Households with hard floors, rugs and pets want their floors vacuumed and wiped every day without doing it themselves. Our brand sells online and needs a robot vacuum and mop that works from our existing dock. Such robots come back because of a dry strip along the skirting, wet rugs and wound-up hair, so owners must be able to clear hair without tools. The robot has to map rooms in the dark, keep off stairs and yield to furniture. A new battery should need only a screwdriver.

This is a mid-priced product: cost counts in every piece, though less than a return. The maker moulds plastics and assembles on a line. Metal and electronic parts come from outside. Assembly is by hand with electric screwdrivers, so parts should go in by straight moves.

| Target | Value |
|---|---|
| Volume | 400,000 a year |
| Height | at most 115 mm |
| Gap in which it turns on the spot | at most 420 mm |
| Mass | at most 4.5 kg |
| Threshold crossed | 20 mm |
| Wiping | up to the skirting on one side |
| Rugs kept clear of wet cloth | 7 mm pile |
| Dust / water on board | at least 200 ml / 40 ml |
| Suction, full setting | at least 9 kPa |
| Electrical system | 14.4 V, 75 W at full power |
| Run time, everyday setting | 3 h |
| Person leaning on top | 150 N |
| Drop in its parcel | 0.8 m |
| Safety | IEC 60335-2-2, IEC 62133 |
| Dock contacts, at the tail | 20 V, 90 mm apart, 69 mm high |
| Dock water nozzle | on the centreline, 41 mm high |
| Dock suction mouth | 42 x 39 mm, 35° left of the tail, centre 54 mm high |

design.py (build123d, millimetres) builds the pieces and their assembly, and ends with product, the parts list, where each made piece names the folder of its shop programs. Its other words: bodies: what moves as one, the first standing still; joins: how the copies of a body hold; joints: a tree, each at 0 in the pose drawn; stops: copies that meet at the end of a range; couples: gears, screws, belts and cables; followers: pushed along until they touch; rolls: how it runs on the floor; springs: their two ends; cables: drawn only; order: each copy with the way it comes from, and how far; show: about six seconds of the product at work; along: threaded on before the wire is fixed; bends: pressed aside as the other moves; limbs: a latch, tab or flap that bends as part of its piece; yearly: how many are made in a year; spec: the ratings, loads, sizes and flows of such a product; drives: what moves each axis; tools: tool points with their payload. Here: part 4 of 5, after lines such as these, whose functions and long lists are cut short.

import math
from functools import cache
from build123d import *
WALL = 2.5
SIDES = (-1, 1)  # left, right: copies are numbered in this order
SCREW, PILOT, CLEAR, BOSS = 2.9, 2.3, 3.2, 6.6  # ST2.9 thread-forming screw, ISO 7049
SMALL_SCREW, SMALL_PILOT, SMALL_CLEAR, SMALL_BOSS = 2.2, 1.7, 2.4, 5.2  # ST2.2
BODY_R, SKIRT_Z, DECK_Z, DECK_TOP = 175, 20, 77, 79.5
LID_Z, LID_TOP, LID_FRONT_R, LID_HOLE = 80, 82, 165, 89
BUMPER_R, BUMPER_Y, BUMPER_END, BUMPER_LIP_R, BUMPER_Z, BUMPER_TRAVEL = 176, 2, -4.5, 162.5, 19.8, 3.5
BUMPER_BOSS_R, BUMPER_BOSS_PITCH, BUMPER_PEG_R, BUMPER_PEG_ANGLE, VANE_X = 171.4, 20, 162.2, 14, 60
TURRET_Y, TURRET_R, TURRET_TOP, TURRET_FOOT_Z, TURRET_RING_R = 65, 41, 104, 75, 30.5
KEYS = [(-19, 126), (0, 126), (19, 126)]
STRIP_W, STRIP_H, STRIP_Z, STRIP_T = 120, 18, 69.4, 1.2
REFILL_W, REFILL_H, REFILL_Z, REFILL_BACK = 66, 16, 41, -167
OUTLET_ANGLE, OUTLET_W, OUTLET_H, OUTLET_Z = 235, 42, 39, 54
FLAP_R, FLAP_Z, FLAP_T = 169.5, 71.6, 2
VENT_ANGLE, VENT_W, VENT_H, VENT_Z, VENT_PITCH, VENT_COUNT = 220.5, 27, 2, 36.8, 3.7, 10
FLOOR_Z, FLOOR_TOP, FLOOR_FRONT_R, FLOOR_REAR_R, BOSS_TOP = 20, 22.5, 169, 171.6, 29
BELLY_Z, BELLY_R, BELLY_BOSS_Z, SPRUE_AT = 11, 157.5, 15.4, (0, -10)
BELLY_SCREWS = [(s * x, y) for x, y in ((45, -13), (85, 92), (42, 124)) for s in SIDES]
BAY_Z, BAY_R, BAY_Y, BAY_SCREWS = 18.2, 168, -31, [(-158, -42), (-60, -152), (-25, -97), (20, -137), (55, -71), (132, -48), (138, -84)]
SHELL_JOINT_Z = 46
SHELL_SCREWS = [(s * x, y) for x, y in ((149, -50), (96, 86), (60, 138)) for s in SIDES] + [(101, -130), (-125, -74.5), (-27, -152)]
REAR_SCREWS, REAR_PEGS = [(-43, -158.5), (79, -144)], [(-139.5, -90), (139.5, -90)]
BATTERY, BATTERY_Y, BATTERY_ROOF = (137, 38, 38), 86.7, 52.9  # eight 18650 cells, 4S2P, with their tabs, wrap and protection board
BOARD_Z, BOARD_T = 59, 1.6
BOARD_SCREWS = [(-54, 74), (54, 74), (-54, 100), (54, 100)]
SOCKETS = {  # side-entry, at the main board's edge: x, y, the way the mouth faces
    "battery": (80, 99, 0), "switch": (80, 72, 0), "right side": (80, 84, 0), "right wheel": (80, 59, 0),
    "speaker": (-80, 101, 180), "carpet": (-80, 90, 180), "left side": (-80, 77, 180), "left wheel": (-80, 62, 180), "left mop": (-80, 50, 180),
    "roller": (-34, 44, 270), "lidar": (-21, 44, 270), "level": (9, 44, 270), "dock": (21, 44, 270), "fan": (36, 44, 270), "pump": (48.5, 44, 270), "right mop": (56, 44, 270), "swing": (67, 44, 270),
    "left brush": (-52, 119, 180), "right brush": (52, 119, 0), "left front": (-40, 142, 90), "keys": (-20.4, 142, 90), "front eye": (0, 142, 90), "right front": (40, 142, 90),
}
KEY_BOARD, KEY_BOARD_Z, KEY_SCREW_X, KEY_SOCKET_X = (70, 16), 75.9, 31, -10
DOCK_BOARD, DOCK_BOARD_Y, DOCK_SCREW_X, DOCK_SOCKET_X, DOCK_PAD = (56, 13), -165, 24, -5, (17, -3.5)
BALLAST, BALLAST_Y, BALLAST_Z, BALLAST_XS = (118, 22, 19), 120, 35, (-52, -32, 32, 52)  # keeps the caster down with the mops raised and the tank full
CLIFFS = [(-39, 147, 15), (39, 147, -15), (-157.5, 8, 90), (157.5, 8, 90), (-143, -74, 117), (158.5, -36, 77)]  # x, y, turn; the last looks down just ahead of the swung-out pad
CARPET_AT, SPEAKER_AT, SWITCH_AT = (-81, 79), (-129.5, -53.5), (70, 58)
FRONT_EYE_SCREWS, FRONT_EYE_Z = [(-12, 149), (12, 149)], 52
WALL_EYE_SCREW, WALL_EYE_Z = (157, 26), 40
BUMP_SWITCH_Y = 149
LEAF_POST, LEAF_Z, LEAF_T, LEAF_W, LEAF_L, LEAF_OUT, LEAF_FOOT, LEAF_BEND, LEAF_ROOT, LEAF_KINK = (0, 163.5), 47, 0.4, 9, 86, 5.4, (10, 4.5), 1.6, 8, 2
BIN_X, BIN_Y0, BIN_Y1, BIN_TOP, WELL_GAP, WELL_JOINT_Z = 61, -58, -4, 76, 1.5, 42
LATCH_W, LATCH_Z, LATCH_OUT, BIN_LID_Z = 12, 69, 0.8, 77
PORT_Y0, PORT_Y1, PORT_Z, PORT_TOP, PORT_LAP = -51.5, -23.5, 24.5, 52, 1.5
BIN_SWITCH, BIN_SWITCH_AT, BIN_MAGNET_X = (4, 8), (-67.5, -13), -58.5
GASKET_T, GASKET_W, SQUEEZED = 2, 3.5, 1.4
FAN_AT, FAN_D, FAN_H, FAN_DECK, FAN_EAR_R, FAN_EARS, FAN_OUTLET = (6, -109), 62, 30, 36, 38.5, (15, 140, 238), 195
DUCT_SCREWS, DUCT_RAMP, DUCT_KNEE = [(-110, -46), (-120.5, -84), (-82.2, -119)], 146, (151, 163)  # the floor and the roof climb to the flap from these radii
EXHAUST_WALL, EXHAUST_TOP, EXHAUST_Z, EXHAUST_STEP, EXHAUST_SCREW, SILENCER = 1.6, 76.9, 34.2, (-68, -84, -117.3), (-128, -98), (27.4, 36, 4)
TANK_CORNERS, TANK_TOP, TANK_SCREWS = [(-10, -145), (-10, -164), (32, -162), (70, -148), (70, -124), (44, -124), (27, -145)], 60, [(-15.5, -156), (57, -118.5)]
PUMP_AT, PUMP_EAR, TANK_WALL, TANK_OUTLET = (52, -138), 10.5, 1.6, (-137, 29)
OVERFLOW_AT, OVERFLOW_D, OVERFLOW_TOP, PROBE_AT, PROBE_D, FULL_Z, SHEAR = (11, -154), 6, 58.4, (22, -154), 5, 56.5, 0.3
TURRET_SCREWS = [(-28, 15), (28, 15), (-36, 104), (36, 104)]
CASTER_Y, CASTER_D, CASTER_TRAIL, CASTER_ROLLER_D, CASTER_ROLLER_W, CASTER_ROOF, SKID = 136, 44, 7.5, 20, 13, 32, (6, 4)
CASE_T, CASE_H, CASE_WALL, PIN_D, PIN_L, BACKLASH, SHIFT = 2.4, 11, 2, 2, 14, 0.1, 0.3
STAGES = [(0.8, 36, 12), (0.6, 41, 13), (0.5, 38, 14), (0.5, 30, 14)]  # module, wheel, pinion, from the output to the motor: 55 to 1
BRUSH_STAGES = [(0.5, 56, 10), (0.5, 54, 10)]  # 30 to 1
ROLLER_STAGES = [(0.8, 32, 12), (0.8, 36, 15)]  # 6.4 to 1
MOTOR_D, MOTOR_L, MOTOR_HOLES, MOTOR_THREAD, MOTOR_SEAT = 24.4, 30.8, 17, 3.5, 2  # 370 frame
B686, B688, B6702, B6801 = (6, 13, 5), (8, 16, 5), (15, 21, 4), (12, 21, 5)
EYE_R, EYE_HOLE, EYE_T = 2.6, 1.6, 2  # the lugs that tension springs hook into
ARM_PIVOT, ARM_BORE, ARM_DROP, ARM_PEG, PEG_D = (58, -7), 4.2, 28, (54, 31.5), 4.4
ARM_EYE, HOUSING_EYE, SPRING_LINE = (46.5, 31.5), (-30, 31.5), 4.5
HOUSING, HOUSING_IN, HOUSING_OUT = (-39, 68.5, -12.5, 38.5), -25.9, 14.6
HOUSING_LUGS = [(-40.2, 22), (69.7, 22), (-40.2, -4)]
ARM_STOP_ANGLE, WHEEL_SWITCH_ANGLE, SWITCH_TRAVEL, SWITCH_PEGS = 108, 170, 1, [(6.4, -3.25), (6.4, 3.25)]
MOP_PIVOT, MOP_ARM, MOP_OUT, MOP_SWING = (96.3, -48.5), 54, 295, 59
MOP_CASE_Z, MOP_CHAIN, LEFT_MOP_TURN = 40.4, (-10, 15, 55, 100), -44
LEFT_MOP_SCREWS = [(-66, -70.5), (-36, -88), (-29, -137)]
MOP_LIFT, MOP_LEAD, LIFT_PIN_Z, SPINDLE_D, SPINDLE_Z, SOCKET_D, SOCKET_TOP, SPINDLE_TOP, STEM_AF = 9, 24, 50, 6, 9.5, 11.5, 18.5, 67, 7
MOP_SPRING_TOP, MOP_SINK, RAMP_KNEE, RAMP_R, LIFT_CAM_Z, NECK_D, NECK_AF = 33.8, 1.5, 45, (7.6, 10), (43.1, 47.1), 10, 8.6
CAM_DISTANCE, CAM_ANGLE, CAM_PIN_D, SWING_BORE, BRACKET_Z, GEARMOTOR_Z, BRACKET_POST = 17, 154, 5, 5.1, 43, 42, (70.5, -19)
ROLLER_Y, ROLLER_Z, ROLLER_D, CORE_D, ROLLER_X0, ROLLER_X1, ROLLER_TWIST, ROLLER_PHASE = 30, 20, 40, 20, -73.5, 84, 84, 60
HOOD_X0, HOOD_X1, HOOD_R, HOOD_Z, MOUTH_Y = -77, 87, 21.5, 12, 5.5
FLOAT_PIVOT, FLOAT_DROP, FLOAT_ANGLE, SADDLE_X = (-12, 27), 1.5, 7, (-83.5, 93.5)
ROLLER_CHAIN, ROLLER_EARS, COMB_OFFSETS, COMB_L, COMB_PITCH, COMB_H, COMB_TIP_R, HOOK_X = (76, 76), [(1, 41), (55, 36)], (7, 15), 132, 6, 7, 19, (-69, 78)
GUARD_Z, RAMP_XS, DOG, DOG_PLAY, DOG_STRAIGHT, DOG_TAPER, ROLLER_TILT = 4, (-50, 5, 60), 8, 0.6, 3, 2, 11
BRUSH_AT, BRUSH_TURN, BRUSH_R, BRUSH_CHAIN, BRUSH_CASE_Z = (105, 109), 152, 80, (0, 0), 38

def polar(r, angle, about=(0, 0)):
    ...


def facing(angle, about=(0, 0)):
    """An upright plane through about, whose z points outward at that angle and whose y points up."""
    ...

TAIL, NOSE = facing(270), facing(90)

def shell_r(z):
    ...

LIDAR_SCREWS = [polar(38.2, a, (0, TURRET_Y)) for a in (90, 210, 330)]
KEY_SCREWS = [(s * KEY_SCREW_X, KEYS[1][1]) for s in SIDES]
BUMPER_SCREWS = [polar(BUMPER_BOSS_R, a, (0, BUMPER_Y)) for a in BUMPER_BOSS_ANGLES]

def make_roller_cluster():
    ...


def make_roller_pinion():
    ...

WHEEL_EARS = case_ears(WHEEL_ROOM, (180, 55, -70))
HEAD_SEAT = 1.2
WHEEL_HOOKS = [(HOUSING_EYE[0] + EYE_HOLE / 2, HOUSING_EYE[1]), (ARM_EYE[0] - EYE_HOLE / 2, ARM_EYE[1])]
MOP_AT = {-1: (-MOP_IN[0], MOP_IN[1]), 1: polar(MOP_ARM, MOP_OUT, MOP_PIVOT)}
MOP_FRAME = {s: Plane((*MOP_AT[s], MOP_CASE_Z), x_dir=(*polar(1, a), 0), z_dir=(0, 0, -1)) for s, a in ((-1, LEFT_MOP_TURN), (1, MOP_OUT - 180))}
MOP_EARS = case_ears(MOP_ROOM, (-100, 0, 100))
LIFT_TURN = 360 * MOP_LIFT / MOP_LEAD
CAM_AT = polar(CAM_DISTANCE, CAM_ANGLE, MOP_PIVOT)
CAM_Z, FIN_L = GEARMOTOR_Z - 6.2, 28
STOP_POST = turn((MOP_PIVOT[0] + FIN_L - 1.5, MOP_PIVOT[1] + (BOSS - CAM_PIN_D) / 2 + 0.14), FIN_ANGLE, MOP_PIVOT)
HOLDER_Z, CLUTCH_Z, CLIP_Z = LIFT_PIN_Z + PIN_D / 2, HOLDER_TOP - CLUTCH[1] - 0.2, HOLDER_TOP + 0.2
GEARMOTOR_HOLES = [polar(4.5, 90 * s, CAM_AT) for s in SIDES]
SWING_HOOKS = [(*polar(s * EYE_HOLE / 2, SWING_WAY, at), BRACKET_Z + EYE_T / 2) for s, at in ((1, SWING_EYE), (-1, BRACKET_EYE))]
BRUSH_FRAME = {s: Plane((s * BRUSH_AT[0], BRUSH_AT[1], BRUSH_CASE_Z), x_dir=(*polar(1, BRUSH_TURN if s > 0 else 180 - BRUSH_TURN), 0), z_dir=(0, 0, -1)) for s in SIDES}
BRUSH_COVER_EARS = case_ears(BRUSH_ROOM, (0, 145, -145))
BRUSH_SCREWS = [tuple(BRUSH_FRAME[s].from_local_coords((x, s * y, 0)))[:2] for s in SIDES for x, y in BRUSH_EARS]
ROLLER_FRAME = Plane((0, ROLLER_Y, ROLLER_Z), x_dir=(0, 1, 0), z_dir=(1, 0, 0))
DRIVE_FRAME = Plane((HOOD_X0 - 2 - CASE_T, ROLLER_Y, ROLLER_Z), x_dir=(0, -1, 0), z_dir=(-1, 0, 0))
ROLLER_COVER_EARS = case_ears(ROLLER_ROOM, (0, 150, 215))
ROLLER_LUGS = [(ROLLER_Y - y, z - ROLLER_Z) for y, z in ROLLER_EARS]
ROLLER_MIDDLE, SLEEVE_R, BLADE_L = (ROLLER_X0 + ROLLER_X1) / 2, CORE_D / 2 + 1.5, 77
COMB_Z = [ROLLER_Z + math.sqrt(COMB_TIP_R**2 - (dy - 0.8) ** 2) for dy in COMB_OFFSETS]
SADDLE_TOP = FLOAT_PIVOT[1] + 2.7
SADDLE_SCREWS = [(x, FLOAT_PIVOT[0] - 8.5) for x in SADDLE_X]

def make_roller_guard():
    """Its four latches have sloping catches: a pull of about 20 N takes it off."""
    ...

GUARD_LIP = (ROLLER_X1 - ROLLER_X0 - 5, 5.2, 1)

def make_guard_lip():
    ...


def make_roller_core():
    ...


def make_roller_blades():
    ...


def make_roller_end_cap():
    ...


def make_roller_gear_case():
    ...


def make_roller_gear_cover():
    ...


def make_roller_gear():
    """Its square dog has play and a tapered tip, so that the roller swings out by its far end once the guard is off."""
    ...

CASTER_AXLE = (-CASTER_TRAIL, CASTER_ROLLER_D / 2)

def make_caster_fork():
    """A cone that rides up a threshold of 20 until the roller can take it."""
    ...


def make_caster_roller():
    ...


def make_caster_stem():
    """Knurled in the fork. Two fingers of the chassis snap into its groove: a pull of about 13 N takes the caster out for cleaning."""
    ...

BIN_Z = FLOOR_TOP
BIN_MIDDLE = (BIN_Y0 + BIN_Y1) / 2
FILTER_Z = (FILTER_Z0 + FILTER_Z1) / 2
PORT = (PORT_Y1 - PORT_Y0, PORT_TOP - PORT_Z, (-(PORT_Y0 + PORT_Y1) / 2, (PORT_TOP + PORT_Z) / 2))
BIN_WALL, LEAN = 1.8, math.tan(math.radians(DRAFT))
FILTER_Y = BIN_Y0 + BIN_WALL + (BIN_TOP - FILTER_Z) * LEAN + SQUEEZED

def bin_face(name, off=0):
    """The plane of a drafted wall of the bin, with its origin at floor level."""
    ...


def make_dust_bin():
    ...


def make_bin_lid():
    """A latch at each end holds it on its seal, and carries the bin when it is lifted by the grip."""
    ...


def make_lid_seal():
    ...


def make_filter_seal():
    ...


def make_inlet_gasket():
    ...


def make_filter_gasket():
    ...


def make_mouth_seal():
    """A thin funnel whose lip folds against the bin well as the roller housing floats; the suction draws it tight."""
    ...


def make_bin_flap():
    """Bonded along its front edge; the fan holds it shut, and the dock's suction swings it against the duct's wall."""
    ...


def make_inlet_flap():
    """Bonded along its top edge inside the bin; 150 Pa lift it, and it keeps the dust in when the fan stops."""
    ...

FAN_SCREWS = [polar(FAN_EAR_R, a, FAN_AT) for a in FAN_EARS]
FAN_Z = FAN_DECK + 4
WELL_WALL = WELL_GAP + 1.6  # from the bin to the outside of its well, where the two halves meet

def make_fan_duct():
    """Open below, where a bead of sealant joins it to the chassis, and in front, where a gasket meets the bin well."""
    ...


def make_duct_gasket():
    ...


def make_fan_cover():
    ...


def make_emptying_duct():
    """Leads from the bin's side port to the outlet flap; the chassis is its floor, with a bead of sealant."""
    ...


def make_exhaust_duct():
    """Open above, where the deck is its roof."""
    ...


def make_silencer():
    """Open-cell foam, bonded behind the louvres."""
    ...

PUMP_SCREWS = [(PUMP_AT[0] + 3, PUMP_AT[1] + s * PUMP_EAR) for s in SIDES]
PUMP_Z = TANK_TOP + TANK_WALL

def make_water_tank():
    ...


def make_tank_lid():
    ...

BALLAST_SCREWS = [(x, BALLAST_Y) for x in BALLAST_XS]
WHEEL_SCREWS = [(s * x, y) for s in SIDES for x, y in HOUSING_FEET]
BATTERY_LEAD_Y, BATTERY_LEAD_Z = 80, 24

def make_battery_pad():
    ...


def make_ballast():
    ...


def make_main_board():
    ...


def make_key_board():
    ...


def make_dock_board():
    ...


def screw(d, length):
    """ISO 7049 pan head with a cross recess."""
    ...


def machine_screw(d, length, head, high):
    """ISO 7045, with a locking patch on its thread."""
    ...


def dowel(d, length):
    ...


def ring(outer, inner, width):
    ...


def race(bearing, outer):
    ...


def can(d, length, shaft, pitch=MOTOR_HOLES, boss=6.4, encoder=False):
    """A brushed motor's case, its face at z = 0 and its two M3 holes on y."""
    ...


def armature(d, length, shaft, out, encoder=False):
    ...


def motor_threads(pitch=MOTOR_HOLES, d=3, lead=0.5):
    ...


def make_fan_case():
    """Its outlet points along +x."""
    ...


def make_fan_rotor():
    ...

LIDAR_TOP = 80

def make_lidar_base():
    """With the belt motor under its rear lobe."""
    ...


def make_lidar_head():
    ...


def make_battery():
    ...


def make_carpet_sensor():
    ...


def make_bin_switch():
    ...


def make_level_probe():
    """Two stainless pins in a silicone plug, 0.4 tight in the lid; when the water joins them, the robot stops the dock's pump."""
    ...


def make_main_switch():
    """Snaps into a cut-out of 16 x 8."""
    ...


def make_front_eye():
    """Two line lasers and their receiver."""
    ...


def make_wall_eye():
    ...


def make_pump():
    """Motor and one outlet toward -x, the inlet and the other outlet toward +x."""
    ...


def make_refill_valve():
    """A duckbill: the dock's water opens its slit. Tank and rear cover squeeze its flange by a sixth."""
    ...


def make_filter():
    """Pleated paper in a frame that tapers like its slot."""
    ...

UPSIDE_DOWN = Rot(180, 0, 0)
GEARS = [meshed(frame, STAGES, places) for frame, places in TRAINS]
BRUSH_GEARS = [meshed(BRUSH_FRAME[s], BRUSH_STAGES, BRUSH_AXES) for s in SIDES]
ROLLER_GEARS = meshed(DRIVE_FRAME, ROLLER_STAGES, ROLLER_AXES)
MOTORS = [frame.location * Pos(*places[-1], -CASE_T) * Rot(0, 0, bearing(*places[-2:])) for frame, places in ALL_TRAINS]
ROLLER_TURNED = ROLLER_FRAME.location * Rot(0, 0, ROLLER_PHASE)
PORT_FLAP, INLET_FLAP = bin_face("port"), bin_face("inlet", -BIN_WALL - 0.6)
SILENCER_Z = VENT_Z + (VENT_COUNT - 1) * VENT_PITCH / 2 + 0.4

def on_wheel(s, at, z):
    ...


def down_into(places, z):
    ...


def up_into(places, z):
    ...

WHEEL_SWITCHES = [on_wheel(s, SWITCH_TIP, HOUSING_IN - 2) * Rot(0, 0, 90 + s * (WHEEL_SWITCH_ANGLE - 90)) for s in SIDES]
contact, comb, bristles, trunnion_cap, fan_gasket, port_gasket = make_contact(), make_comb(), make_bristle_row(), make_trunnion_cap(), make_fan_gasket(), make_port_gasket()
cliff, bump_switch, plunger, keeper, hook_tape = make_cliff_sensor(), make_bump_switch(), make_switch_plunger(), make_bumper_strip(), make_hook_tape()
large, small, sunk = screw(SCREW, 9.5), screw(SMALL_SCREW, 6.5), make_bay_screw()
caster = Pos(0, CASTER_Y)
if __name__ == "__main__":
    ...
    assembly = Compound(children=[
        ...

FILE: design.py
        *[Pos(ROLLER_MIDDLE, ROLLER_Y + dy, z) * Rot(90, 0, 0) * comb for dy, z in zip(COMB_OFFSETS, COMB_Z)],  # Comb
        Location() * make_roller_guard(),  # Roller guard-1
        Pos(ROLLER_MIDDLE + 0.5, ROLLER_Y - 16.4, GUARD_Z + 2 - GUARD_LIP[1] / 2) * NOSE.location * make_guard_lip(),  # Guard lip-1
        ROLLER_TURNED * make_roller_core(),  # Roller core-1
        ROLLER_TURNED * make_roller_blades(),  # Roller blades-1
        *[ROLLER_TURNED * Rot(0, 0, a) * bristles for a in (0, 180)],  # Bristle row
        ROLLER_FRAME.location * make_roller_end_cap(),  # Roller end cap-1
        ROLLER_FRAME.location * Pos(0, 0, ROLLER_X1 - 5) * race(B688, True),  # End bearing outer-1
        ROLLER_FRAME.location * Pos(0, 0, ROLLER_X1 - 5) * race(B688, False),  # End bearing inner-1
        DRIVE_FRAME.location * make_roller_gear_case(),  # Roller gear case-1
        DRIVE_FRAME.location * make_roller_gear_cover(),  # Roller gear cover-1
        DRIVE_FRAME.location * Pos(0, 0, -5) * race(B6801, True),  # Drive bearing outer-1
        DRIVE_FRAME.location * Pos(0, 0, -5) * race(B6801, False),  # Drive bearing inner-1
        ROLLER_GEARS[0] * make_roller_gear(),  # Roller gear-1
        ROLLER_GEARS[1] * make_roller_cluster(),  # Roller cluster-1
        ROLLER_GEARS[2] * make_roller_pinion(),  # Roller pinion-1
        MOTORS[6] * can(27.7, 32.6, 2.3, 16, 10),  # Roller motor-1
        MOTORS[6] * armature(27.7, 32.6, 2.3, 12.8),  # Roller rotor-1
        Pos(0, MOUTH_Y + 0.05) * TAIL.location * make_mouth_seal(),  # Mouth seal-1
        *[at * trunnion_cap for at in down_into(SADDLE_SCREWS, SADDLE_TOP)],  # Trunnion cap
        # caster
        caster * make_caster_fork(),  # Caster fork-1
        caster * make_caster_stem(),  # Caster stem-1
        caster * Pos(0, *CASTER_AXLE) * Rot(0, 90, 0) * make_caster_roller(),  # Caster roller-1
        caster * Pos(-9, *CASTER_AXLE) * Rot(0, 90, 0) * dowel(3, 18),  # Caster pin-1
        # bin, air and water
        Location() * make_dust_bin(),  # Dust bin-1
        Location() * make_bin_lid(),  # Bin lid-1
        Pos(BIN_MAGNET_X, BIN_SWITCH_AT[1], BIN_Z + BIN_WALL + 3) * Rot(0, 90, 0) * ring(6, 0, 2),  # Bin magnet-1
        Pos(0, FILTER_Y, FILTER_Z) * make_filter(),  # Filter-1
        bin_face("inlet") * make_inlet_gasket(),  # Inlet gasket-1
        bin_face("filter") * make_filter_gasket(),  # Filter gasket-1
        bin_face("filter", -BIN_WALL - SQUEEZED) * make_filter_seal(),  # Filter seal-1
        Pos(0, 0, BIN_LID_Z - 1.5) * make_lid_seal(),  # Lid seal-1
        *[at * port_gasket for at in (bin_face("port"), facing(180).location * Pos(0, 0, BIN_X + WELL_WALL))],  # Port gasket
        TAIL.location * Pos(0, 0, WELL_WALL - BIN_Y0) * make_duct_gasket(),  # Duct gasket-1
        PORT_FLAP * make_bin_flap(),  # Bin flap-1
        INLET_FLAP * make_inlet_flap(),  # Inlet flap-1
        Location() * make_fan_duct(),  # Fan duct-1
        Location() * make_fan_cover(),  # Fan cover-1
        *[Pos(*FAN_AT, z) * fan_gasket for z in (FAN_Z - 2, FAN_Z + FAN_H - 1)],  # Fan gasket
        Pos(*FAN_AT, FAN_Z) * Rot(0, 0, FAN_OUTLET) * make_fan_case(),  # Fan-1
        Pos(*FAN_AT, FAN_Z) * make_fan_rotor(),  # Fan rotor-1
        Location() * make_emptying_duct(),  # Emptying duct-1
        Location() * make_exhaust_duct(),  # Exhaust duct-1
        facing(VENT_ANGLE).location * Pos(-0.5, SILENCER_Z, shell_r(SILENCER_Z) - WALL - SILENCER[2]) * make_silencer(),  # Silencer-1
        Location() * make_water_tank(),  # Water tank-1
        Location() * make_tank_lid(),  # Tank lid-1
        Pos(*PROBE_AT) * make_level_probe(),  # Level probe-1
        TAIL.location * Pos(0, REFILL_Z) * make_refill_valve(),  # Refill valve-1
        Pos(*PUMP_AT, PUMP_Z) * make_pump(),  # Pump-1
        # electrics
        Pos(0, BATTERY_Y, BELLY_Z + WALL) * make_battery(),  # Battery-1
        Pos(0, BATTERY_Y, BATTERY_ROOF - 2) * make_battery_pad(),  # Battery pad-1
        Pos(0, 0, BOARD_Z) * make_main_board(),  # Main board-1
        Pos(*KEYS[1], KEY_BOARD_Z) * make_key_board(),  # Key board-1
        *[at * ring(10, 0, LID_Z - KEY_BOARD_Z - BOARD_T + 0.5) for at in down_into(KEYS, KEY_BOARD_Z + BOARD_T)],  # Touch pad
        TAIL.location * Pos(0, STRIP_Z, -DOCK_BOARD_Y - BOARD_T) * make_dock_board(),  # Dock board-1
        Pos(0, TURRET_Y) * make_lidar_base(),  # Lidar base-1
        Pos(0, TURRET_Y) * make_lidar_head(),  # Lidar head-1
        *[Pos(x, y, FLOOR_TOP) * Rot(0, 0, a) * cliff for x, y, a in CLIFFS],  # Cliff sensor
        Pos(*CARPET_AT, FLOOR_TOP) * make_carpet_sensor(),  # Carpet sensor-1
        *[Pos(s * VANE_X, BUMP_SWITCH_Y, FLOOR_TOP) * bump_switch for s in SIDES],  # Bump switch
        Pos(*BIN_SWITCH_AT, FLOOR_TOP) * make_bin_switch(),  # Bin switch-1
        Pos(0, 0, FRONT_EYE_Z) * make_front_eye(),  # Front eye-1
        Pos(0, 0, WALL_EYE_Z) * make_wall_eye(),  # Wall eye-1
        Pos(*SPEAKER_AT, FLOOR_TOP) * ring(28, 0, 5),  # Speaker-1
        Pos(*SWITCH_AT, DECK_TOP) * make_main_switch(),  # Main switch-1
        Pos(0, BALLAST_Y, BALLAST_Z) * make_ballast(),  # Ballast-1
        # screws
        *[on_wheel(s, at, CASE_H + CASE_T - HEAD_SEAT) * small for s in SIDES for at in WHEEL_EARS],  # Arm screw
        *[on_wheel(s, at, HOUSING_IN - 2) * UPSIDE_DOWN * small for s in SIDES for at in HOUSING_LUGS],  # Side screw
        *[at * large for at in down_into(WHEEL_SCREWS, BOSS_TOP + WALL)],  # Wheel screw
        *[MOP_FRAME[s].location * Pos(*at, CASE_H + CASE_T) * screw(SMALL_SCREW, 8) for s in SIDES for at in MOP_EARS],  # Mop cover screw
        *[at * large for at in down_into(LEFT_MOP_SCREWS, MOP_CASE_Z + CASE_T)],  # Mop screw
        *[at * machine_screw(1.6, 4, 3.2, 1.3) for at in up_into(GEARMOTOR_HOLES, GEARMOTOR_Z - 2)],  # Gearmotor screw
        *[at * large for at in down_into([BRACKET_POST, STOP_POST], BRACKET_Z + EYE_T)],  # Bracket screw
        *[BRUSH_FRAME[s].location * Pos(*at, CASE_H + CASE_T) * screw(SMALL_SCREW, 8) for s in SIDES for at in BRUSH_COVER_EARS],  # Brush cover screw
        *[at * large for at in down_into(BRUSH_SCREWS, BRUSH_CASE_Z + CASE_T)],  # Brush case screw
        *[DRIVE_FRAME.location * Pos(*at, CASE_H + CASE_T - HEAD_SEAT) * small for at in ROLLER_COVER_EARS],  # Roller cover screw
        *[DRIVE_FRAME.location * Pos(*at, -CASE_T - 2) * UPSIDE_DOWN * large for at in ROLLER_LUGS],  # Roller drive screw
        *[at * large for at in down_into(SADDLE_SCREWS, SADDLE_TOP + WALL)],  # Trunnion screw
        *[at * screw(SCREW, 13) for at in down_into(FAN_SCREWS, FAN_DECK + 4)],  # Fan screw
        *[at * large for at in down_into(DUCT_SCREWS, BOSS_TOP + WALL) + down_into([EXHAUST_SCREW], EXHAUST_Z + EXHAUST_WALL)],  # Duct screw
        *[at * large for at in down_into(TANK_SCREWS, TANK_TOP)],  # Tank screw
        *[at * small for at in down_into(PUMP_SCREWS, PUMP_Z + 7.1)],  # Pump screw
        *[at * screw(SCREW, 25) for at in down_into(BALLAST_SCREWS, BALLAST_Z + BALLAST[2])],  # Ballast screw
        Pos(*LEAF_POST, LEAF_Z + LEAF_T) * screw(SCREW, 6.5),  # Leaf screw-1
        *[at * large for at in down_into(FRONT_EYE_SCREWS, FRONT_EYE_Z + 2) + down_into([WALL_EYE_SCREW], WALL_EYE_Z + 2)],  # Eye screw
        *[at * small for at in down_into(BOARD_SCREWS, BOARD_Z + BOARD_T)],  # Board screw
        *[at * small for at in down_into(KEY_SCREWS, KEY_BOARD_Z + BOARD_T)],  # Key screw
        *[TAIL.location * Pos(s * DOCK_SCREW_X, STRIP_Z, -DOCK_BOARD_Y - BOARD_T) * UPSIDE_DOWN * small for s in SIDES],  # Dock screw
        *[at * large for at in down_into(REAR_SCREWS, BOSS_TOP + WALL)],  # Rear screw
        *[at * large for at in down_into(SHELL_SCREWS, SHELL_JOINT_Z + 2)],  # Shell screw
        *[at * small for at in down_into(LIDAR_SCREWS, TURRET_FOOT_Z + 1.5)],  # Lidar screw
        *[at * small for at in down_into(TURRET_SCREWS, TURRET_FOOT_Z + 2)],  # Turret screw
        *[at * screw(SMALL_SCREW, 8) for at in up_into(BUMPER_SCREWS, BUMPER_Z - WALL)],  # Bumper screw
        *[at * screw(SCREW, 8) for at in up_into(BELLY_SCREWS, BELLY_BOSS_Z - 2)],  # Belly screw
        *[at * sunk for at in up_into(BAY_SCREWS, BAY_Z)],  # Bay screw
    ])


# ---------------------------------------------------------------- product

WHITE, GREY, DARK, BLACK, IVORY = "#f7f7f9 plastic", "#d4d6da plastic", "#3b3d42 plastic", "#101114 plastic", "#e9e4cf plastic"

MADE = [
    ("PC-ABS V0", GREY, ["Chassis"]),
    ("PC-ABS V0", WHITE, ["Bottom cover"]),
    ("ABS", WHITE, ["Top shell", "Lid", "Rear cover", "Outlet flap", "Bumper", "Bumper strip", "Mop bay cover"]),
    ("PC-ABS", WHITE, ["Turret cap"]),
    ("PC", BLACK, ["Rear strip", "Front window", "Comb"]),
    ("PC", "clear", ["Dust bin", "Bin lid"]),
    ("ABS", "#aeb6c2 plastic", ["Mop plate"]),
    ("ABS", GREY, ["Left wheel housing", "Right wheel housing", "Housing side", "Fan duct", "Emptying duct", "Exhaust duct"]),
    ("ABS", DARK, ["Wheel hub", "Roller housing", "Roller guard", "Roller core"]),
    ("PA6-GF30", DARK, ["Left wheel arm", "Right wheel arm", "Left arm cover", "Right arm cover", "Left mop case", "Swing arm", "Mop cover", "Swing bracket", "Fan cover",
                        "Left brush case", "Right brush case", "Brush cover", "Roller gear case", "Roller gear cover"]),
    ("acetal (POM)", IVORY, ["First cluster", "Third cluster", "Brush gear", "Brush pinion", "Roller cluster", "Swing cam", "Left lift cam", "Right lift cam", "Clutch holder", "Roller end cap", "Trunnion cap"]),
    ("PA6", "#c5dcc6 plastic", ["Second cluster", "Wheel gear", "Mop gear", "Brush cluster", "Roller gear", "Motor pinion", "Roller pinion"]),
    ("PA6", DARK, ["Caster fork", "Caster roller", "Brush hub"]),
    ("PP", "#dfe9ef plastic", ["Water tank", "Tank lid"]),
    ("TPE", "dark grey rubber", ["Tyre"]),
    ("TPE", "#2a63c9 plastic", ["Roller blades"]),
    ("rubber", "dark grey rubber", ["Guard lip", "Bin flap", "Inlet flap", "Mouth seal"]),
    ("foam", "black foam", ["Inlet gasket", "Filter gasket", "Port gasket", "Duct gasket", "Filter seal", "Lid seal", "Fan gasket", "Battery pad"]),
    ("foam", "grey foam", ["Silencer"]),
    ("fabric", "#1f3fae fabric", ["Mop pad"]),
    ("fabric", "#e4e5ea fabric", ["Hook tape"]),
    ("sintered steel", "zinc steel", ["Ballast"]),
    ("cold-heading steel C10C", "zinc steel", ["Axle", "Caster stem"]),
    ("stainless steel 430", "stainless steel", ["Mop stem"]),
    ("stainless steel 420", "stainless steel", ["Mop spindle"]),
    ("stainless steel 304", "stainless steel", ["Mop spring"]),
    ("spring steel", "steel", ["Wheel spring", "Swing spring"]),
    ("stainless spring steel 301", "stainless steel", ["Bumper spring"]),
    ("phosphor bronze", "nickel", ["Contact"]),
    ("FR4", "#1d6b3c plastic", ["Main board", "Key board", "Dock board"]),
]
STANDARD = {
    "TAPPING 2.9x6.5": ["Leaf screw"], "TAPPING 2.9x8": ["Belly screw"], "TAPPING 2.9x13": ["Fan screw"], "TAPPING 2.9x25": ["Ballast screw"],
    "TAPPING 2.9x9.5": ["Wheel screw", "Mop screw", "Bracket screw", "Brush case screw", "Roller drive screw", "Trunnion screw", "Duct screw", "Tank screw", "Eye screw", "Rear screw", "Shell screw"],
    "TAPPING 2.2x6.5": ["Arm screw", "Side screw", "Roller cover screw", "Pump screw", "Key screw", "Dock screw", "Lidar screw", "Turret screw", "Board screw"],
    "TAPPING 2.2x8": ["Mop cover screw", "Brush cover screw", "Bumper screw"],
    "ISO7045 M3x5": ["Motor screw"], "ISO7045 M1.6x4": ["Gearmotor screw"], "DIN6799 5": ["Spindle clip"], "MAGNET 6x2": ["Lid magnet", "Deck magnet", "Mop magnet", "Bin magnet"],
    "ISO2338 2x14": ["Gear pin"], "ISO2338 2x20": ["Lift pin"],
    "BEARING 686": ["Wheel bearing outer", "Wheel bearing inner"], "BEARING 688": ["End bearing outer", "End bearing inner"], "BEARING 6801": ["Drive bearing outer", "Drive bearing inner"],
}
UNITS = {  # what is bought: its pieces, each with finish and grams
    "countersunk thread-forming screw ISO 7050 ST2.2x6.5": [("Bay screw", "zinc steel", 0.15)],
    "steel pin 3x18, one end knurled": [("Caster pin", "steel", 1)],
    "steel pin 4x45, one end knurled": [("Arm pivot", "steel", 4.4)],
    "steel pin 5x24, one end knurled": [("Swing pivot", "steel", 3.7)],
    "one-way roller clutch HF0608 6x10x8, knurled cup": [("Mop clutch", "steel", 2)],
    "silicone duckbill valve 7 mm with flange": [("Refill valve", "#e4e5ea plastic", 0.6)],
    "sealed ball bearing 6702-2RS 15x21x4": [("Mop bearing outer", "steel", 2.2), ("Mop bearing inner", "steel", 1.2)],
    "DC motor 370, 14.4 V 4 W, 4400 rpm, knurled shaft, with Hall encoder": [("Wheel motor", "zinc steel", 40), ("Wheel rotor", "copper", 16)],
    "DC motor 370, 14.4 V 6 W, 9900 rpm, knurled shaft": [("Mop motor", "zinc steel", 37), ("Mop rotor", "copper", 15)],
    "DC motor 320, 14.4 V 2 W, 5400 rpm, knurled shaft": [("Brush motor", "zinc steel", 20), ("Brush rotor", "copper", 8)],
    "DC motor 365, 14.4 V 12 W, 7700 rpm, knurled shaft": [("Roller motor", "zinc steel", 42), ("Roller rotor", "copper", 18)],
    "gear motor N20, 12 V 1 W, 298:1, with Hall encoder": [("Swing motor", "brass", 10), ("Swing motor shaft", "steel", 0.6)],
    "brushless fan motor 14.4 V 55 W with impeller, volute and driver, 11 kPa": [("Fan", BLACK, 105), ("Fan rotor", IVORY, 45)],
    "time-of-flight lidar 5 V 1.5 W, with belt motor": [("Lidar base", BLACK, 70), ("Lidar head", BLACK, 45)],
    "lithium-ion battery pack 14.4 V 5200 mAh, 4S2P, with protection, thermistor and socket": [("Battery", "#2456c4 plastic", 410)],
    "diaphragm water pump 12 V 1.5 W, two outlets with anti-drip valves": [("Pump", IVORY, 18)],
    "pleated HEPA filter 86x42x8 with mesh": [("Filter", WHITE, 10)],
    "infrared cliff sensor 3.3 V": [("Cliff sensor", BLACK, 3)],
    "ultrasonic carpet sensor 5 V": [("Carpet sensor", "aluminium", 3)],
    "slotted optical switch 3.3 V": [("Bump switch", BLACK, 1)],
    "Hall switch 3.3 V": [("Bin switch", BLACK, 0.6)],
    "two-pin water level probe 3.3 V in a silicone plug": [("Level probe", BLACK, 0.5)],
    "subminiature microswitch 30 V 0.1 A": [("Wheel switch", BLACK, 1), ("Switch plunger", "#c0281e plastic", 0.02)],
    "snap-in slide switch 30 V 8 A": [("Main switch", "#c0281e plastic", 2)],
    "structured-light obstacle sensor 5 V 1 W": [("Front eye", BLACK, 16)],
    "infrared wall sensor 3.3 V": [("Wall eye", BLACK, 3)],
    "speaker 28 mm 8 ohm 1 W": [("Speaker", BLACK, 7)],
    "conductive foam pad 10x3": [("Touch pad", "grey foam", 0.1)],
    "nylon bristle tuft 67 long": [("Tuft", "#c9b04a plastic", 0.4)],
    "nylon bristle strip 154x8.5, V-shaped": [("Bristle row", DARK, 1.5)],
}
pieces = {name: {"folder": name.lower().replace(" ", "_"), "material": material, "finish": finish} for material, finish, names in MADE for name in names}
pieces |= {name: {"bought": what} for what, names in STANDARD.items() for name in names}
pieces |= {name: {"bought": what, "finish": finish, "grams": grams} for what, parts in UNITS.items() for name, finish, grams in parts}
for name in ("Wheel motor", "Mop motor", "Brush motor"):
    pieces[name]["threads"] = motor_threads()
pieces["Roller motor"]["threads"], pieces["Swing motor"]["threads"] = motor_threads(16), motor_threads(9, 1.6, 0.35)
pieces["Bay screw"]["threads"] = [{"male": True, "d": SMALL_SCREW, "pitch": -0.8, "from": [0, 0, -1], "to": [0, 0, -6.5]}]
for name in ("Contact", "Bumper spring", "Tuft", "Bristle row", "Mouth seal"):
    pieces[name]["flexible"] = True
for name, material in (("Tuft", "PA6"), ("Bristle row", "PA6"), ("Touch pad", "foam"), ("Refill valve", "silicone"), ("Level probe", "silicone")):
    pieces[name]["material"] = material


def copies(name, first, last=None):
    """Copies first to last of a piece; with one number, that many from the first."""
    return [f"{name}-{k}" for k in (range(first, last + 1) if last else range(1, first + 1))]


def share(name, count, n):
    """The copies of a piece that go into the nth module, which takes count of them."""
    return copies(name, count * (n - 1) + 1, count * n)


def put(what, way, travel, **more):
    return {"put": [what] if isinstance(what, str) else what, "from": [round(v, 6) for v in way], "travel": travel, **more}


def first_of(what):
    return {"put": [what] if isinstance(what, str) else what}


def hinge(name, on, at, axis, **more):
    return {"name": name, "type": "hinge", "on": on, "moves": name, "at": list(at), "axis": list(axis), **more}


UP, DOWN, FORE, AFT, RIGHT, LEFT = Vector(0, 0, 1), Vector(0, 0, -1), Vector(0, 1, 0), Vector(0, -1, 0), Vector(1, 0, 0), Vector(-1, 0, 0)
bodies, joints, couples, joins, stops, springs, followers, drives, groups = {"chassis": []}, [], [], [], [], [], [], [], []


def geared(name, on, axis, gears, stages, parts, rotor):
    """The bodies, hinges and meshes of one train, from its output gear to its motor."""
    names = [name] + [f"{name} gear {k}" for k in range(1, len(stages))] + [f"{name} motor"]
    for k, (body, at, part) in enumerate(zip(names, gears, parts)):
        bodies.setdefault(body, []).append(part)
        joints.append(hinge(body, on, at.position, axis))
        if k:
            couples.append({"follows": body, "drive": names[k - 1], "ratio": -stages[k - 1][1] / stages[k - 1][2], "between": [part, parts[k - 1]]})
    bodies[names[-1]].append(rotor)
    joins.append([parts[-1], rotor, "press"])


def motorised(case, motor, rotor, pinion, screws, pins, inside):
    """The first steps of a gear case, whose pins are shut in by its cover; inside is the way to its open side."""
    return [first_of(case), put(pins, inside, 20), put([motor, rotor], -inside, 20), put(screws, inside, 20), put(pinion, inside, 20)]


def bearing_into(name, k, seat, shaft):
    joins.extend([[f"{name} outer-{k}", seat, "press"], [f"{name} inner-{k}", shaft, "press"]])
    return [f"{name} outer-{k}", f"{name} inner-{k}"]


def point(location):
    return list(location.position)


for n, (s, hand) in enumerate(zip(SIDES, ("Left", "Right")), 1):
    low, out = hand.lower(), RIGHT * s
    # drive wheel
    arm_copy, cover, hood, pins = f"{hand} wheel arm-1", f"{hand} arm cover-1", f"{hand} wheel housing-1", share("Gear pin", 3, n)
    train = [f"{p}-{n}" for p in ("Wheel gear", "Third cluster", "Second cluster", "First cluster", "Motor pinion")]
    bodies[f"{low} arm"] = [arm_copy, cover, f"Wheel motor-{n}", *pins, *share("Motor screw", 2, n), *share("Arm screw", 3, n), *share("Wheel bearing outer", 2, n)]
    joints.append(hinge(f"{low} arm", "chassis", point(on_wheel(s, ARM_PIVOT, 0)), RIGHT, range=[0, ARM_DROP], lifted=True))
    stops += [{"joint": f"{low} arm", "at": 0, "between": [cover, hood]}, {"joint": f"{low} arm", "at": ARM_DROP, "between": [arm_copy, hood]}]
    springs.append({"copy": f"Wheel spring-{n}", "from": ["chassis", point(on_wheel(s, WHEEL_HOOKS[0], SPRING_LINE))], "to": [f"{low} arm", point(on_wheel(s, WHEEL_HOOKS[1], SPRING_LINE))]})
    switch = WHEEL_SWITCHES[n - 1] * Pos(0, 0, -2.9)
    bodies[f"{low} drop switch"] = [f"Switch plunger-{n}"]
    joints.append({"name": f"{low} drop switch", "type": "slide", "on": "chassis", "moves": f"{low} drop switch", "at": point(switch), "axis": list(switch.x_axis.direction), "range": [0, SWITCH_TRAVEL]})
    followers.append({"joint": f"{low} drop switch", "between": [f"Switch plunger-{n}", f"Wheel motor-{n}"], "toward": -1})
    bodies[f"{low} wheel"] = [f"Axle-{n}", f"Wheel hub-{n}", f"Tyre-{n}", *share("Wheel bearing inner", 2, n)]
    geared(f"{low} wheel", f"{low} arm", LEFT, GEARS[n - 1], STAGES, train, f"Wheel rotor-{n}")
    drives.append({"joint": f"{low} wheel", "by": [f"Wheel motor-{n}", f"Wheel rotor-{n}"], "rated": 0.2, "peak": 0.6, "speed": 480})
    joins += [[f"Tyre-{n}", f"Wheel hub-{n}", "overmould"], [f"Axle-{n}", f"Wheel hub-{n}", "press"], [f"Axle-{n}", train[0], "press"], [f"Arm pivot-{n}", hood, "press"], [f"Wheel switch-{n}", f"Housing side-{n}", "glue"]]
    groups.append({"group": f"{low} wheel", "steps": [first_of(f"Wheel hub-{n}"), put(f"Tyre-{n}", out, 30)]})  # the tyre is moulded on its hub
    # no press loads the balls: the first bearing goes on the axle by its inner ring and into the arm by its outer, the second by both at once; an anvil backs the axle's far end for it, the hub and the gear
    groups.append({"group": f"{low} axle", "steps": [first_of(f"Axle-{n}"), put(bearing_into("Wheel bearing", 2 * n - 1, arm_copy, f"Axle-{n}"), -out, 20)]})
    groups.append({"group": f"{low} arm", "steps": motorised(arm_copy, f"Wheel motor-{n}", f"Wheel rotor-{n}", train[4], share("Motor screw", 2, n), pins, out) + [
        put(f"@{low} axle", -out, 45), put(bearing_into("Wheel bearing", 2 * n, arm_copy, f"Axle-{n}"), out, 25), put(f"@{low} wheel", -out, 45),
        put([train[1], train[3]], out, 20), put([train[0], train[2]], out, 20), put(cover, out, 10), put(share("Arm screw", 3, n), out, 12)]})
    groups.append({"group": f"{low} wheel module", "steps": [first_of(hood), put(f"Arm pivot-{n}", -out, 50), put(f"@{low} arm", -out, 50), put(f"Housing side-{n}", -out, 20),
                                                           put(share("Side screw", 3, n), -out, 12), put([f"Wheel switch-{n}", f"Switch plunger-{n}"], -out, 15), put(f"Wheel spring-{n}", UP, 15)]})
    # mop
    case, carrier, pins = ("Left mop case-1", "chassis", share("Gear pin", 3, 3)) if s < 0 else ("Swing arm-1", "mop swing", share("Gear pin", 3, 4))
    cam, holder = f"{hand} lift cam-1", [f"Clutch holder-{n}", f"Mop clutch-{n}"]
    train = [f"Mop gear-{n}"] + [f"{p}-{n + 2}" for p in ("Third cluster", "Second cluster", "First cluster", "Motor pinion")]
    if s > 0:
        bodies[carrier] = [case, "Mop cover-2", "Mop motor-2", *pins, *share("Motor screw", 2, 4), *share("Mop cover screw", 3, 2), *share("Mop bearing outer", 2, 2)]
        joints.append(hinge(carrier, "chassis", (*MOP_PIVOT, MOP_CASE_Z), UP, range=[-MOP_SWING, 0]))
    # the pads' outer edges run rearward, so that the floor's friction holds the swinging arm out
    bodies[f"{low} mop"] = [cam, *share("Mop bearing inner", 2, n)]
    geared(f"{low} mop", carrier, DOWN * s, GEARS[n + 1], STAGES, train, f"Mop rotor-{n}")
    bodies[f"{low} mop lift"] = [f"{p}-{n}" for p in ("Mop spindle", "Lift pin", "Spindle clip", "Mop magnet", "Mop stem", "Mop plate", "Hook tape", "Mop pad")]
    # run backward, the cam screws the spindle up, for the clutch keeps the spindle from turning with it; off the floor the pad hangs 1.5 lower than this range says
    joints.append({"name": f"{low} mop lift", "type": "screw", "on": f"{low} mop", "moves": f"{low} mop lift", "at": [*MOP_AT[s], LIFT_PIN_Z], "axis": list(DOWN * s), "pitch": -s * MOP_LEAD, "range": [0, LIFT_TURN]})
    bodies[f"{low} clutch"] = holder
    joints.append({"name": f"{low} clutch", "type": "slide", "on": carrier, "moves": f"{low} clutch", "at": [*MOP_AT[s], HOLDER_Z], "axis": list(UP), "range": [0, MOP_LIFT]})
    followers.append({"joint": f"{low} clutch", "between": [holder[0], f"Lift pin-{n}"], "toward": -1})
    springs.append({"copy": f"Mop spring-{n}", "from": [f"{low} mop lift", [*MOP_AT[s], SOCKET_TOP]], "to": [f"{low} mop", [*MOP_AT[s], MOP_SPRING_TOP]]})
    motor = [f"Mop motor-{n}", f"Mop rotor-{n}"]
    drives.append({"joint": f"{low} mop", "by": motor, "rated": 0.15, "peak": 0.3, "speed": 1080})
    joins += [[f"Lift pin-{n}", f"Mop spindle-{n}", "press"], [f"Mop magnet-{n}", f"Mop spindle-{n}", "glue"], [f"Mop stem-{n}", f"Mop magnet-{n}", "magnet"], [f"Mop plate-{n}", f"Mop stem-{n}", "overmould"],
              [f"Hook tape-{n}", f"Mop plate-{n}", "glue"], [cam, train[0], "press"], [holder[1], holder[0], "press"]]
    joins.append([f"Mop pad-{n}", f"Hook tape-{n}", "glue"])  # hook and loop: the pad peels off for washing
    groups.append({"group": f"{low} spindle", "steps": [first_of(f"Mop spindle-{n}"), put(f"Mop magnet-{n}", DOWN, 12), put(f"Mop spring-{n}", UP, 50)]})
    groups.append({"group": f"{low} clutch", "steps": [first_of(holder[0]), put(holder[1], UP, 15)]})
    groups.append({"group": f"{low} mop cover", "steps": [first_of(f"Mop cover-{n}"), *[put(bearing_into("Mop bearing", k, f"Mop cover-{n}", train[0]), UP, 12) for k in (2 * n, 2 * n - 1)]]})
    groups.append({"group": f"{low} mop drive", "steps": motorised(case, *motor, train[4], share("Motor screw", 2, n + 2), pins, DOWN) + [
        put([train[1], train[3]], DOWN, 20), put(train[2], DOWN, 20), put(train[0], DOWN, 25), put(f"@{low} mop cover", DOWN, 25), put(share("Mop cover screw", 3, n), DOWN, 12),
        put(cam, UP, 25), put(f"@{low} spindle", DOWN, 50), put(f"Lift pin-{n}", -MOP_FRAME[s].x_dir, 25), put(f"@{low} clutch", UP, 20), put(f"Spindle clip-{n}", -MOP_FRAME[s].x_dir, 12)]})
    groups.append({"group": f"{low} mop", "steps": [first_of(f"Mop stem-{n}"), put(f"Mop plate-{n}", DOWN, 15), put(f"Hook tape-{n}", DOWN, 10), put(f"Mop pad-{n}", DOWN, 10)]})  # the plate is moulded round the stem
    # side brush
    case, pins, train = f"{hand} brush case-1", [f"Gear pin-{12 + n}"], [f"{p}-{n}" for p in ("Brush gear", "Brush cluster", "Brush pinion")]
    bodies[f"{low} brush"] = [f"Brush hub-{n}", *share("Tuft", 3, n)]
    geared(f"{low} brush", "chassis", UP * s, BRUSH_GEARS[n - 1], BRUSH_STAGES, train, f"Brush rotor-{n}")
    drives.append({"joint": f"{low} brush", "by": [f"Brush motor-{n}", f"Brush rotor-{n}"], "rated": 0.04, "peak": 0.12, "speed": 1080})
    joins += [[t, f"Brush hub-{n}", "glue"] for t in share("Tuft", 3, n)]  # the tufts' ends are fused into the hub
    joins.append([f"Brush hub-{n}", train[0], "snap"])
    groups.append({"group": f"{low} brush drive", "steps": motorised(case, f"Brush motor-{n}", f"Brush rotor-{n}", train[2], share("Motor screw", 2, n + 4), pins, DOWN) + [
        put(train[1], DOWN, 20), put(train[0], DOWN, 20), put(f"Brush cover-{n}", DOWN, 25), put(share("Brush cover screw", 3, n), DOWN, 12)]})
    groups.append({"group": f"{low} brush", "steps": [first_of(f"Brush hub-{n}"), put(share("Tuft", 3, n), DOWN, 10)]})

# mop swing: the spring pulls the arm out, the cam pushes it in
bodies["swing cam"] = ["Swing cam-1", "Swing motor shaft-1"]
joints.append(hinge("swing cam", "chassis", (*CAM_AT, CAM_Z), DOWN, range=[0, 180 + MOP_SWING]))
drives.append({"joint": "swing cam", "by": ["Swing motor-1", "Swing motor shaft-1"], "rated": 0.15, "peak": 0.4, "speed": 240})
followers.append({"joint": "mop swing", "between": ["Swing arm-1", "Swing cam-1"], "toward": 1})
stops += [{"joint": "mop swing", "at": 0, "between": ["Swing arm-1", "Chassis-1"]}, {"joint": "swing cam", "at": 0, "between": ["Swing cam-1", "Swing bracket-1"]}]
springs.append({"copy": "Swing spring-1", "from": ["mop swing", list(SWING_HOOKS[0])], "to": ["chassis", list(SWING_HOOKS[1])]})
joins += [["Swing cam-1", "Swing motor shaft-1", "press"], ["Swing pivot-1", "Chassis-1", "press"]]
groups.append({"group": "swing drive", "steps": [first_of("Swing bracket-1"), put(["Swing motor-1", "Swing motor shaft-1"], UP, 12), put(copies("Gearmotor screw", 2), DOWN, 12), put("Swing cam-1", DOWN, 10)]})

# roller
train = ["Roller gear-1", "Roller cluster-1", "Roller pinion-1"]
bodies["roller float"] = ["Roller housing-1", "Roller guard-1", "Guard lip-1", "Roller end cap-1", "End bearing inner-1", "Roller gear case-1", "Roller gear cover-1", "Drive bearing outer-1", "Roller motor-1", "Mouth seal-1",
                          "Gear pin-15", *copies("Comb", 2), *share("Motor screw", 2, 7), *copies("Roller cover screw", 3), *copies("Roller drive screw", 2)]
joints.append(hinge("roller float", "chassis", (0, *FLOAT_PIVOT), RIGHT, range=[-FLOAT_DROP, FLOAT_ANGLE], holds_by="load", lifted=True))  # its weight rides on the bristles
stops += [{"joint": "roller float", "at": a, "between": ["Roller housing-1", on]} for a, on in ((-FLOAT_DROP, "Chassis-1"), (FLOAT_ANGLE, "Top shell-1"))]
bodies["roller"] = ["Roller core-1", "Roller blades-1", "End bearing outer-1", "Drive bearing inner-1", *copies("Bristle row", 2)]
geared("roller", "roller float", LEFT, ROLLER_GEARS, ROLLER_STAGES, train, "Roller rotor-1")
drives.append({"joint": "roller", "by": ["Roller motor-1", "Roller rotor-1"], "rated": 0.05, "peak": 0.15, "speed": 7200})
joins += [["Roller blades-1", "Roller core-1", "overmould"], ["Roller guard-1", "Roller housing-1", "snap"], ["Guard lip-1", "Roller guard-1", "glue"], ["Mouth seal-1", "Roller housing-1", "glue"]]
joins += [[c, "Roller housing-1", "glue"] for c in copies("Comb", 2)]
joins += [[b, "Roller blades-1", "glue"] for b in copies("Bristle row", 2)]  # the bristles are tufted through the sleeve into the core
groups.append({"group": "roller", "steps": [first_of("Roller core-1"), put("Roller blades-1", LEFT, 170), put("Bristle row-1", Vector(0, *polar(1, ROLLER_PHASE + 90)), 30), put("Bristle row-2", Vector(0, *polar(1, ROLLER_PHASE - 90)), 30),
                                            put(bearing_into("End bearing", 1, "Roller core-1", "Roller end cap-1"), RIGHT, 10), put("Roller end cap-1", RIGHT, 10)]})  # the blades are moulded on their core
groups.append({"group": "roller drive", "steps": motorised("Roller gear case-1", "Roller motor-1", "Roller rotor-1", train[2], share("Motor screw", 2, 7), ["Gear pin-15"], LEFT) + [
    put(bearing_into("Drive bearing", 1, "Roller gear case-1", train[0]), LEFT, 20), put(train[0], LEFT, 32), put(train[1], LEFT, 20), put("Roller gear cover-1", LEFT, 10), put(copies("Roller cover screw", 3), LEFT, 12)]})
groups.append({"group": "guard", "steps": [first_of("Roller guard-1"), put("Guard lip-1", DOWN, 10)]})
groups.append({"group": "roller module", "steps": [first_of("Roller housing-1"), put(copies("Comb", 2), DOWN, 35), put("Mouth seal-1", AFT, 30), put("@roller drive", LEFT, 45), put(copies("Roller drive screw", 2), RIGHT, 12)]})
swing_roller_in = {"put": ["@roller"], "turn": {"at": [ROLLER_X0 + DOG_STRAIGHT / 3, ROLLER_Y, ROLLER_Z], "axis": list(FORE), "angle": ROLLER_TILT},
                   "path": [[x, 0, z] for x, z in (polar(7, -ROLLER_TILT), (0, -45))]}

# caster, bumper, flap, fan, lidar, bin and lid
bodies |= {
    "caster swivel": ["Caster fork-1", "Caster stem-1", "Caster pin-1"],
    "caster roller": ["Caster roller-1"],
    "bumper": ["Bumper-1", "Front window-1", *copies("Bumper strip", 2), *copies("Bumper screw", 6)],
    "outlet flap": ["Outlet flap-1"],
    "fan": ["Fan rotor-1"],
    "lidar": ["Lidar head-1"],
    "bin": ["Dust bin-1", "Bin lid-1", "Filter-1", "Lid seal-1", "Filter seal-1", "Inlet gasket-1", "Filter gasket-1", "Port gasket-1", "Bin flap-1", "Inlet flap-1", "Bin magnet-1"],
    "lid": ["Lid-1", *copies("Lid magnet", 4)],
}
joints += [
    hinge("caster swivel", "chassis", (0, CASTER_Y, CASTER_ROOF), UP),
    hinge("caster roller", "caster swivel", (0, CASTER_Y - CASTER_TRAIL, CASTER_ROLLER_D / 2), LEFT),
    {"name": "bumper", "type": "slide", "on": "chassis", "moves": "bumper", "at": [0, BUMPER_R, 50], "axis": list(AFT), "range": [0, BUMPER_TRAVEL]},  # its pegs have play, so one side can also yield alone
    hinge("outlet flap", "chassis", (*polar(FLAP_R, OUTLET_ANGLE), FLAP_Z), (*polar(1, OUTLET_ANGLE - 90), 0), range=[0, 60], holds_by="load"),
    hinge("fan", "chassis", (*FAN_AT, FAN_Z), UP),
    hinge("lidar", "chassis", (0, TURRET_Y, LIDAR_TOP), UP),
    {"name": "lid", "type": "slide", "on": "chassis", "moves": "lid", "at": [0, 0, LID_Z], "axis": list(UP), "range": [0, 90], "loose": True},
    {"name": "bin", "type": "slide", "on": "chassis", "moves": "bin", "at": [0, BIN_MIDDLE, BIN_TOP], "axis": list(UP), "range": [0, 60], "comes_out": True, "after": {"lid": 90}, "holds_by": "hand"},
]
stops += [{"joint": "bumper", "at": a, "between": ["Bumper strip-1", "Chassis-1"]} for a in (0, BUMPER_TRAVEL)]
stops += [{"joint": "outlet flap", "at": 0, "between": ["Outlet flap-1", "Chassis-1"]}, {"joint": "bin", "at": 0, "between": ["Dust bin-1", "Chassis-1"]}]
drives += [{"joint": "fan", "by": ["Fan-1", "Fan rotor-1"], "rated": 0.01, "peak": 0.02, "speed": 240000}, {"joint": "lidar", "by": ["Lidar base-1", "Lidar head-1"], "rated": 0.005, "peak": 0.01, "speed": 1800}]
joins += [["Caster stem-1", "Caster fork-1", "press"], ["Caster pin-1", "Caster fork-1", "press"], ["Front window-1", "Bumper-1", "glue"], ["Rear strip-1", "Rear cover-1", "glue"], ["Bin lid-1", "Dust bin-1", "snap"],
          ["Tank lid-1", "Water tank-1", "weld"], ["Refill valve-1", "Water tank-1", "press"], ["Speaker-1", "Chassis-1", "glue"], ["Main switch-1", "Top shell-1", "snap"],
          ["Fan gasket-1", "Fan duct-1", "glue"], ["Fan gasket-2", "Fan cover-1", "glue"], ["Battery pad-1", "Chassis-1", "glue"], ["Lid seal-1", "Bin lid-1", "glue"], ["Filter seal-1", "Filter-1", "glue"],
          ["Fan duct-1", "Chassis-1", "glue"], ["Emptying duct-1", "Chassis-1", "glue"], ["Duct gasket-1", "Fan duct-1", "glue"], ["Port gasket-2", "Emptying duct-1", "glue"],
          ["Silencer-1", "Rear cover-1", "glue"], ["Level probe-1", "Tank lid-1", "press"]]
joins += [[c, "Rear strip-1", "glue"] for c in copies("Contact", 2)] + [[c, "Dust bin-1", "glue"] for c in bodies["bin"][5:]] + [[c, "Key board-1", "glue"] for c in copies("Touch pad", 3)]
joins += [[c, "Lid-1", "glue"] for c in copies("Lid magnet", 4)] + [[c, "Top shell-1", "glue"] for c in copies("Deck magnet", 4)]
flaps = [{"name": "inlet flap", "of": "Inlet flap-1", "box": [[-60, 0, -1], [60, WELL_JOINT_Z, 2]], "at": point(INLET_FLAP * Pos(0, WELL_JOINT_Z, 0.6)), "axis": list(INLET_FLAP.x_axis.direction), "range": [0, 70]},
         {"name": "bin flap", "of": "Bin flap-1", "box": [[2 - PORT_Y1, 0, -1], [60, 60, 2]], "at": point(PORT_FLAP * Pos(2 - PORT_Y1, PORT[2][1], 0)), "axis": list(-PORT_FLAP.y_axis.direction), "range": [0, 65]}]
SENSORS = [*copies("Cliff sensor", len(CLIFFS)), *copies("Bump switch", 2), "Carpet sensor-1", "Bin switch-1"]
joins += [[c, "Chassis-1", "glue"] for c in SENSORS]  # a dab of hot melt in each socket
groups += [
    {"group": "caster", "steps": [first_of("Caster fork-1"), put("Caster stem-1", DOWN, 45), put("Caster roller-1", DOWN, 25), put("Caster pin-1", RIGHT, 40)]},
    {"group": "tank", "steps": [first_of("Water tank-1"), put("Refill valve-1", AFT, 12), put("Tank lid-1", UP, 10), put(["Pump-1", "Level probe-1"], UP, 10), put(copies("Pump screw", 2), UP, 12)]},
    {"group": "fan cover", "steps": [first_of("Fan cover-1"), put("Fan gasket-2", DOWN, 40)]},
    {"group": "strip", "steps": [first_of("Rear strip-1"), put(copies("Contact", 2), AFT, 20)]},
    {"group": "rear cover", "steps": [first_of("Rear cover-1"), put(["Dock board-1", "Silencer-1"], FORE, 20), put(copies("Dock screw", 2), FORE, 12)]},
    {"group": "top shell", "steps": [first_of("Top shell-1"), put(copies("Deck magnet", 4), UP, 12), put(["Main switch-1", "Key board-1"], UP, 15), put(copies("Key screw", 2) + copies("Touch pad", 3), UP, 15)]},
    {"group": "fan duct", "steps": [first_of("Fan duct-1"), put("Duct gasket-1", FORE, 5)]},
    {"group": "emptying duct", "steps": [first_of("Emptying duct-1"), put("Port gasket-2", RIGHT, 5)]},
    {"group": "filter", "steps": [first_of("Filter-1"), put("Filter seal-1", AFT, 5)]},
    {"group": "bin lid", "steps": [first_of("Bin lid-1"), put("Lid seal-1", DOWN, 15)]},
    {"group": "bumper", "steps": [first_of("Bumper-1"), put("Front window-1", FORE, 12)]},
    {"group": "bin", "steps": [first_of("Dust bin-1"), put(["Inlet flap-1", "Bin magnet-1"], UP, 55), put("@filter", UP, 50), put("Inlet gasket-1", FORE, 5), put("Filter gasket-1", AFT, 5), put(["Port gasket-1", "Bin flap-1"], LEFT, 5),
                               put("@bin lid", UP, 15)]},
    {"group": "lid", "steps": [first_of("Lid-1"), put(copies("Lid magnet", 4), DOWN, 5)]},
]
order = groups + [
    first_of("Chassis-1"),
    put("@caster", DOWN, 45),
    put(SENSORS + ["Ballast-1", "Swing pivot-1", "Bumper spring-1", "Wall eye-1", "Speaker-1"], UP, 50), put(copies("Ballast screw", 4) + ["Leaf screw-1", "Eye screw-3"], UP, 40),
    put("@roller module", UP, 70), put(copies("Trunnion cap", 2), UP, 50), put(copies("Trunnion screw", 2), UP, 50),
    put("@left wheel module", UP, 80), put("@right wheel module", UP, 80), put(copies("Wheel screw", 6), UP, 50),
    put("@left brush drive", UP, 60), put("@right brush drive", UP, 60), put(copies("Brush case screw", 6), UP, 45),
    put("@left mop drive", UP, 70), put(copies("Mop screw", 3), UP, 45), put("@right mop drive", UP, 70), put("@swing drive", UP, 45), put(copies("Bracket screw", 2), UP, 35), put("Swing spring-1", UP, 40),
    put("@emptying duct", UP, 60), put(copies("Duct screw", 3), UP, 55), put("Outlet flap-1", (*polar(1, OUTLET_ANGLE), 0), 15),
    put("@fan duct", UP, 60), put("Fan gasket-1", UP, 45), put(["Fan-1", "Fan rotor-1"], UP, 45), put("@fan cover", UP, 45), put(copies("Fan screw", 3), UP, 50),
    put("Exhaust duct-1", UP, 50), put("Duct screw-4", UP, 55), put("@tank", UP, 60), put(copies("Tank screw", 2), UP, 30),
    put(["Front eye-1", "Main board-1"], UP, 30), put(copies("Eye screw", 2) + copies("Board screw", 4), UP, 30),
    put("@rear cover", AFT, 90), put(copies("Rear screw", 2), UP, 60), put("@strip", AFT, 25),
    put("@top shell", UP, 65), put(copies("Shell screw", 9), UP, 45),  # the leads of switch and keys are long enough to be plugged with the shell held 65 up
    put(["Lidar base-1", "Lidar head-1"], UP, 25), put(copies("Lidar screw", 3), UP, 30), put("Turret cap-1", UP, 30), put(copies("Turret screw", 4), UP, 35),
    put("@bumper", FORE, 185), put(copies("Bumper strip", 2), DOWN, 25), put(copies("Bumper screw", 6), DOWN, 30),
    put("Battery pad-1", DOWN, 55), put("Battery-1", DOWN, 55), put("Bottom cover-1", DOWN, 25), put(copies("Belly screw", 6), DOWN, 25), swing_roller_in, put("@guard", DOWN, 35),
    put("Mop bay cover-1", DOWN, 25), put(copies("Bay screw", len(BAY_SCREWS)), DOWN, 25),
    put("@left brush", DOWN, 15), put("@right brush", DOWN, 15), put("@left mop", DOWN, 20), put("@right mop", DOWN, 20),
    put("@bin", UP, 60), put("@lid", UP, 30),
]


def plug(name, aside=0, high=2.3):
    """Where a lead leaves its socket on the main board, and which way."""
    x, y, way = SOCKETS[name]
    return (*polar(aside, way + 90, (x, y)), BOARD_Z + BOARD_T + high), (*polar(1, way), 0)


def route(start, via, end):
    """start and end are a point and the way the lead runs there."""
    points = [Vector(p) for p in (start[0], *via, end[0])]
    ways = [Vector(start[1]), *[(b - a).normalized() + (c - b).normalized() for a, b, c in zip(points, points[1:], points[2:])], Vector(end[1])]
    return points, [way.normalized() for way in ways]


def lead(d, finish, start, via, end, moving=()):
    """A wire or a tube; moving names the bodies that carry its last points."""
    points, ways = route(start, via, end)
    carriers = ["chassis"] * (len(points) - len(moving)) + list(moving)
    return [{"d": d, "finish": finish, "through": [[on, [round(v, 2) for v in p], [round(v, 3) for v in way]] for on, p, way in zip(carriers, points, ways)]}]


def pair(d, start, via, end, moving=(), spread=None):
    """A red and a black wire side by side; spread leads from the end to one of two terminals that lie apart."""
    points, ways = route(start, via, end)
    across = [ways[0].cross(UP)]
    for way in ways[1:]:
        across.append((across[-1] - way * across[-1].dot(way)).normalized())
    wires = []
    for s, finish in zip(SIDES, (POWER, SIGNAL)):
        first, *between, last = [p + a * s * (d / 2 + 0.2) for p, a in zip(points, across)]
        if spread:
            last = points[-1] + spread * math.copysign(1, s * spread.dot(across[-1]))
        wires += lead(d, finish, (first, start[1]), between, (last, last - between[-1] if spread else end[1]), moving)
    return wires


def to_motor(socket, via, motor, length, moving=(), d=MOTOR_D):
    back = MOTORS[motor] * Pos(0, 0, -length - 1.4)
    return pair(1.1, plug(socket), via, (back.position, back.position - Vector(via[-1])), moving, back.x_axis.direction * (d / 2 - 3))


# Rails: 14.4 V, 8 A from the battery, through the fuse and the main switch; 20 V, 1.3 A from the dock's contacts, through the dock board to a BQ24650 charger, which needs no controller;
# 5 V, 3 A from a step-down converter that pack or dock feeds; 3.3 V, 0.8 A from a regulator behind it. Each part has a keyed socket on the main board, and its lead is drawn as a pair of wires
# 14.4 V: a DRV8870 bridge for each wheel (limited to 1.5 A), each mop (0.7 A), the swing motor (0.33 A) and the roller (1.65 A); a MOSFET and a PTC fuse for each side brush; a MOSFET for the pump;
# the fan (3.8 A) has its own driver. The controller reads the pack's voltage and the current of all eight motors, and stops one that stalls. The swing motor and the pump are pulsed down to 12 V.
# 5 V: navigation module and the speaker's amplifier; lidar, front eye and carpet sensor, which are off at rest. 3.3 V, read by the controller: encoders of wheels and swing, wheel switches, cliff sensors,
# wall eye, bump switches, bin switch, level probe, key board and dock board. A lifted wheel, a cliff, a missing bin or the power key stops every drive; the main switch cuts them.
POWER, SIGNAL, WATER = "red plastic", "black plastic", "clear"
CLIFF_TOP, DOCK_FRONT = FLOOR_TOP + 13, DOCK_BOARD_Y + BOARD_T
cables = [
    *pair(2, plug("battery", high=4.5), [(86.4, 99, 62.4), (89, 97, 55), (86, 88, 47), (83, 81, 38), (80.5, 80, 28.5)], ((BATTERY[0] / 2 + 4, BATTERY_LEAD_Y, BATTERY_LEAD_Z), LEFT)),
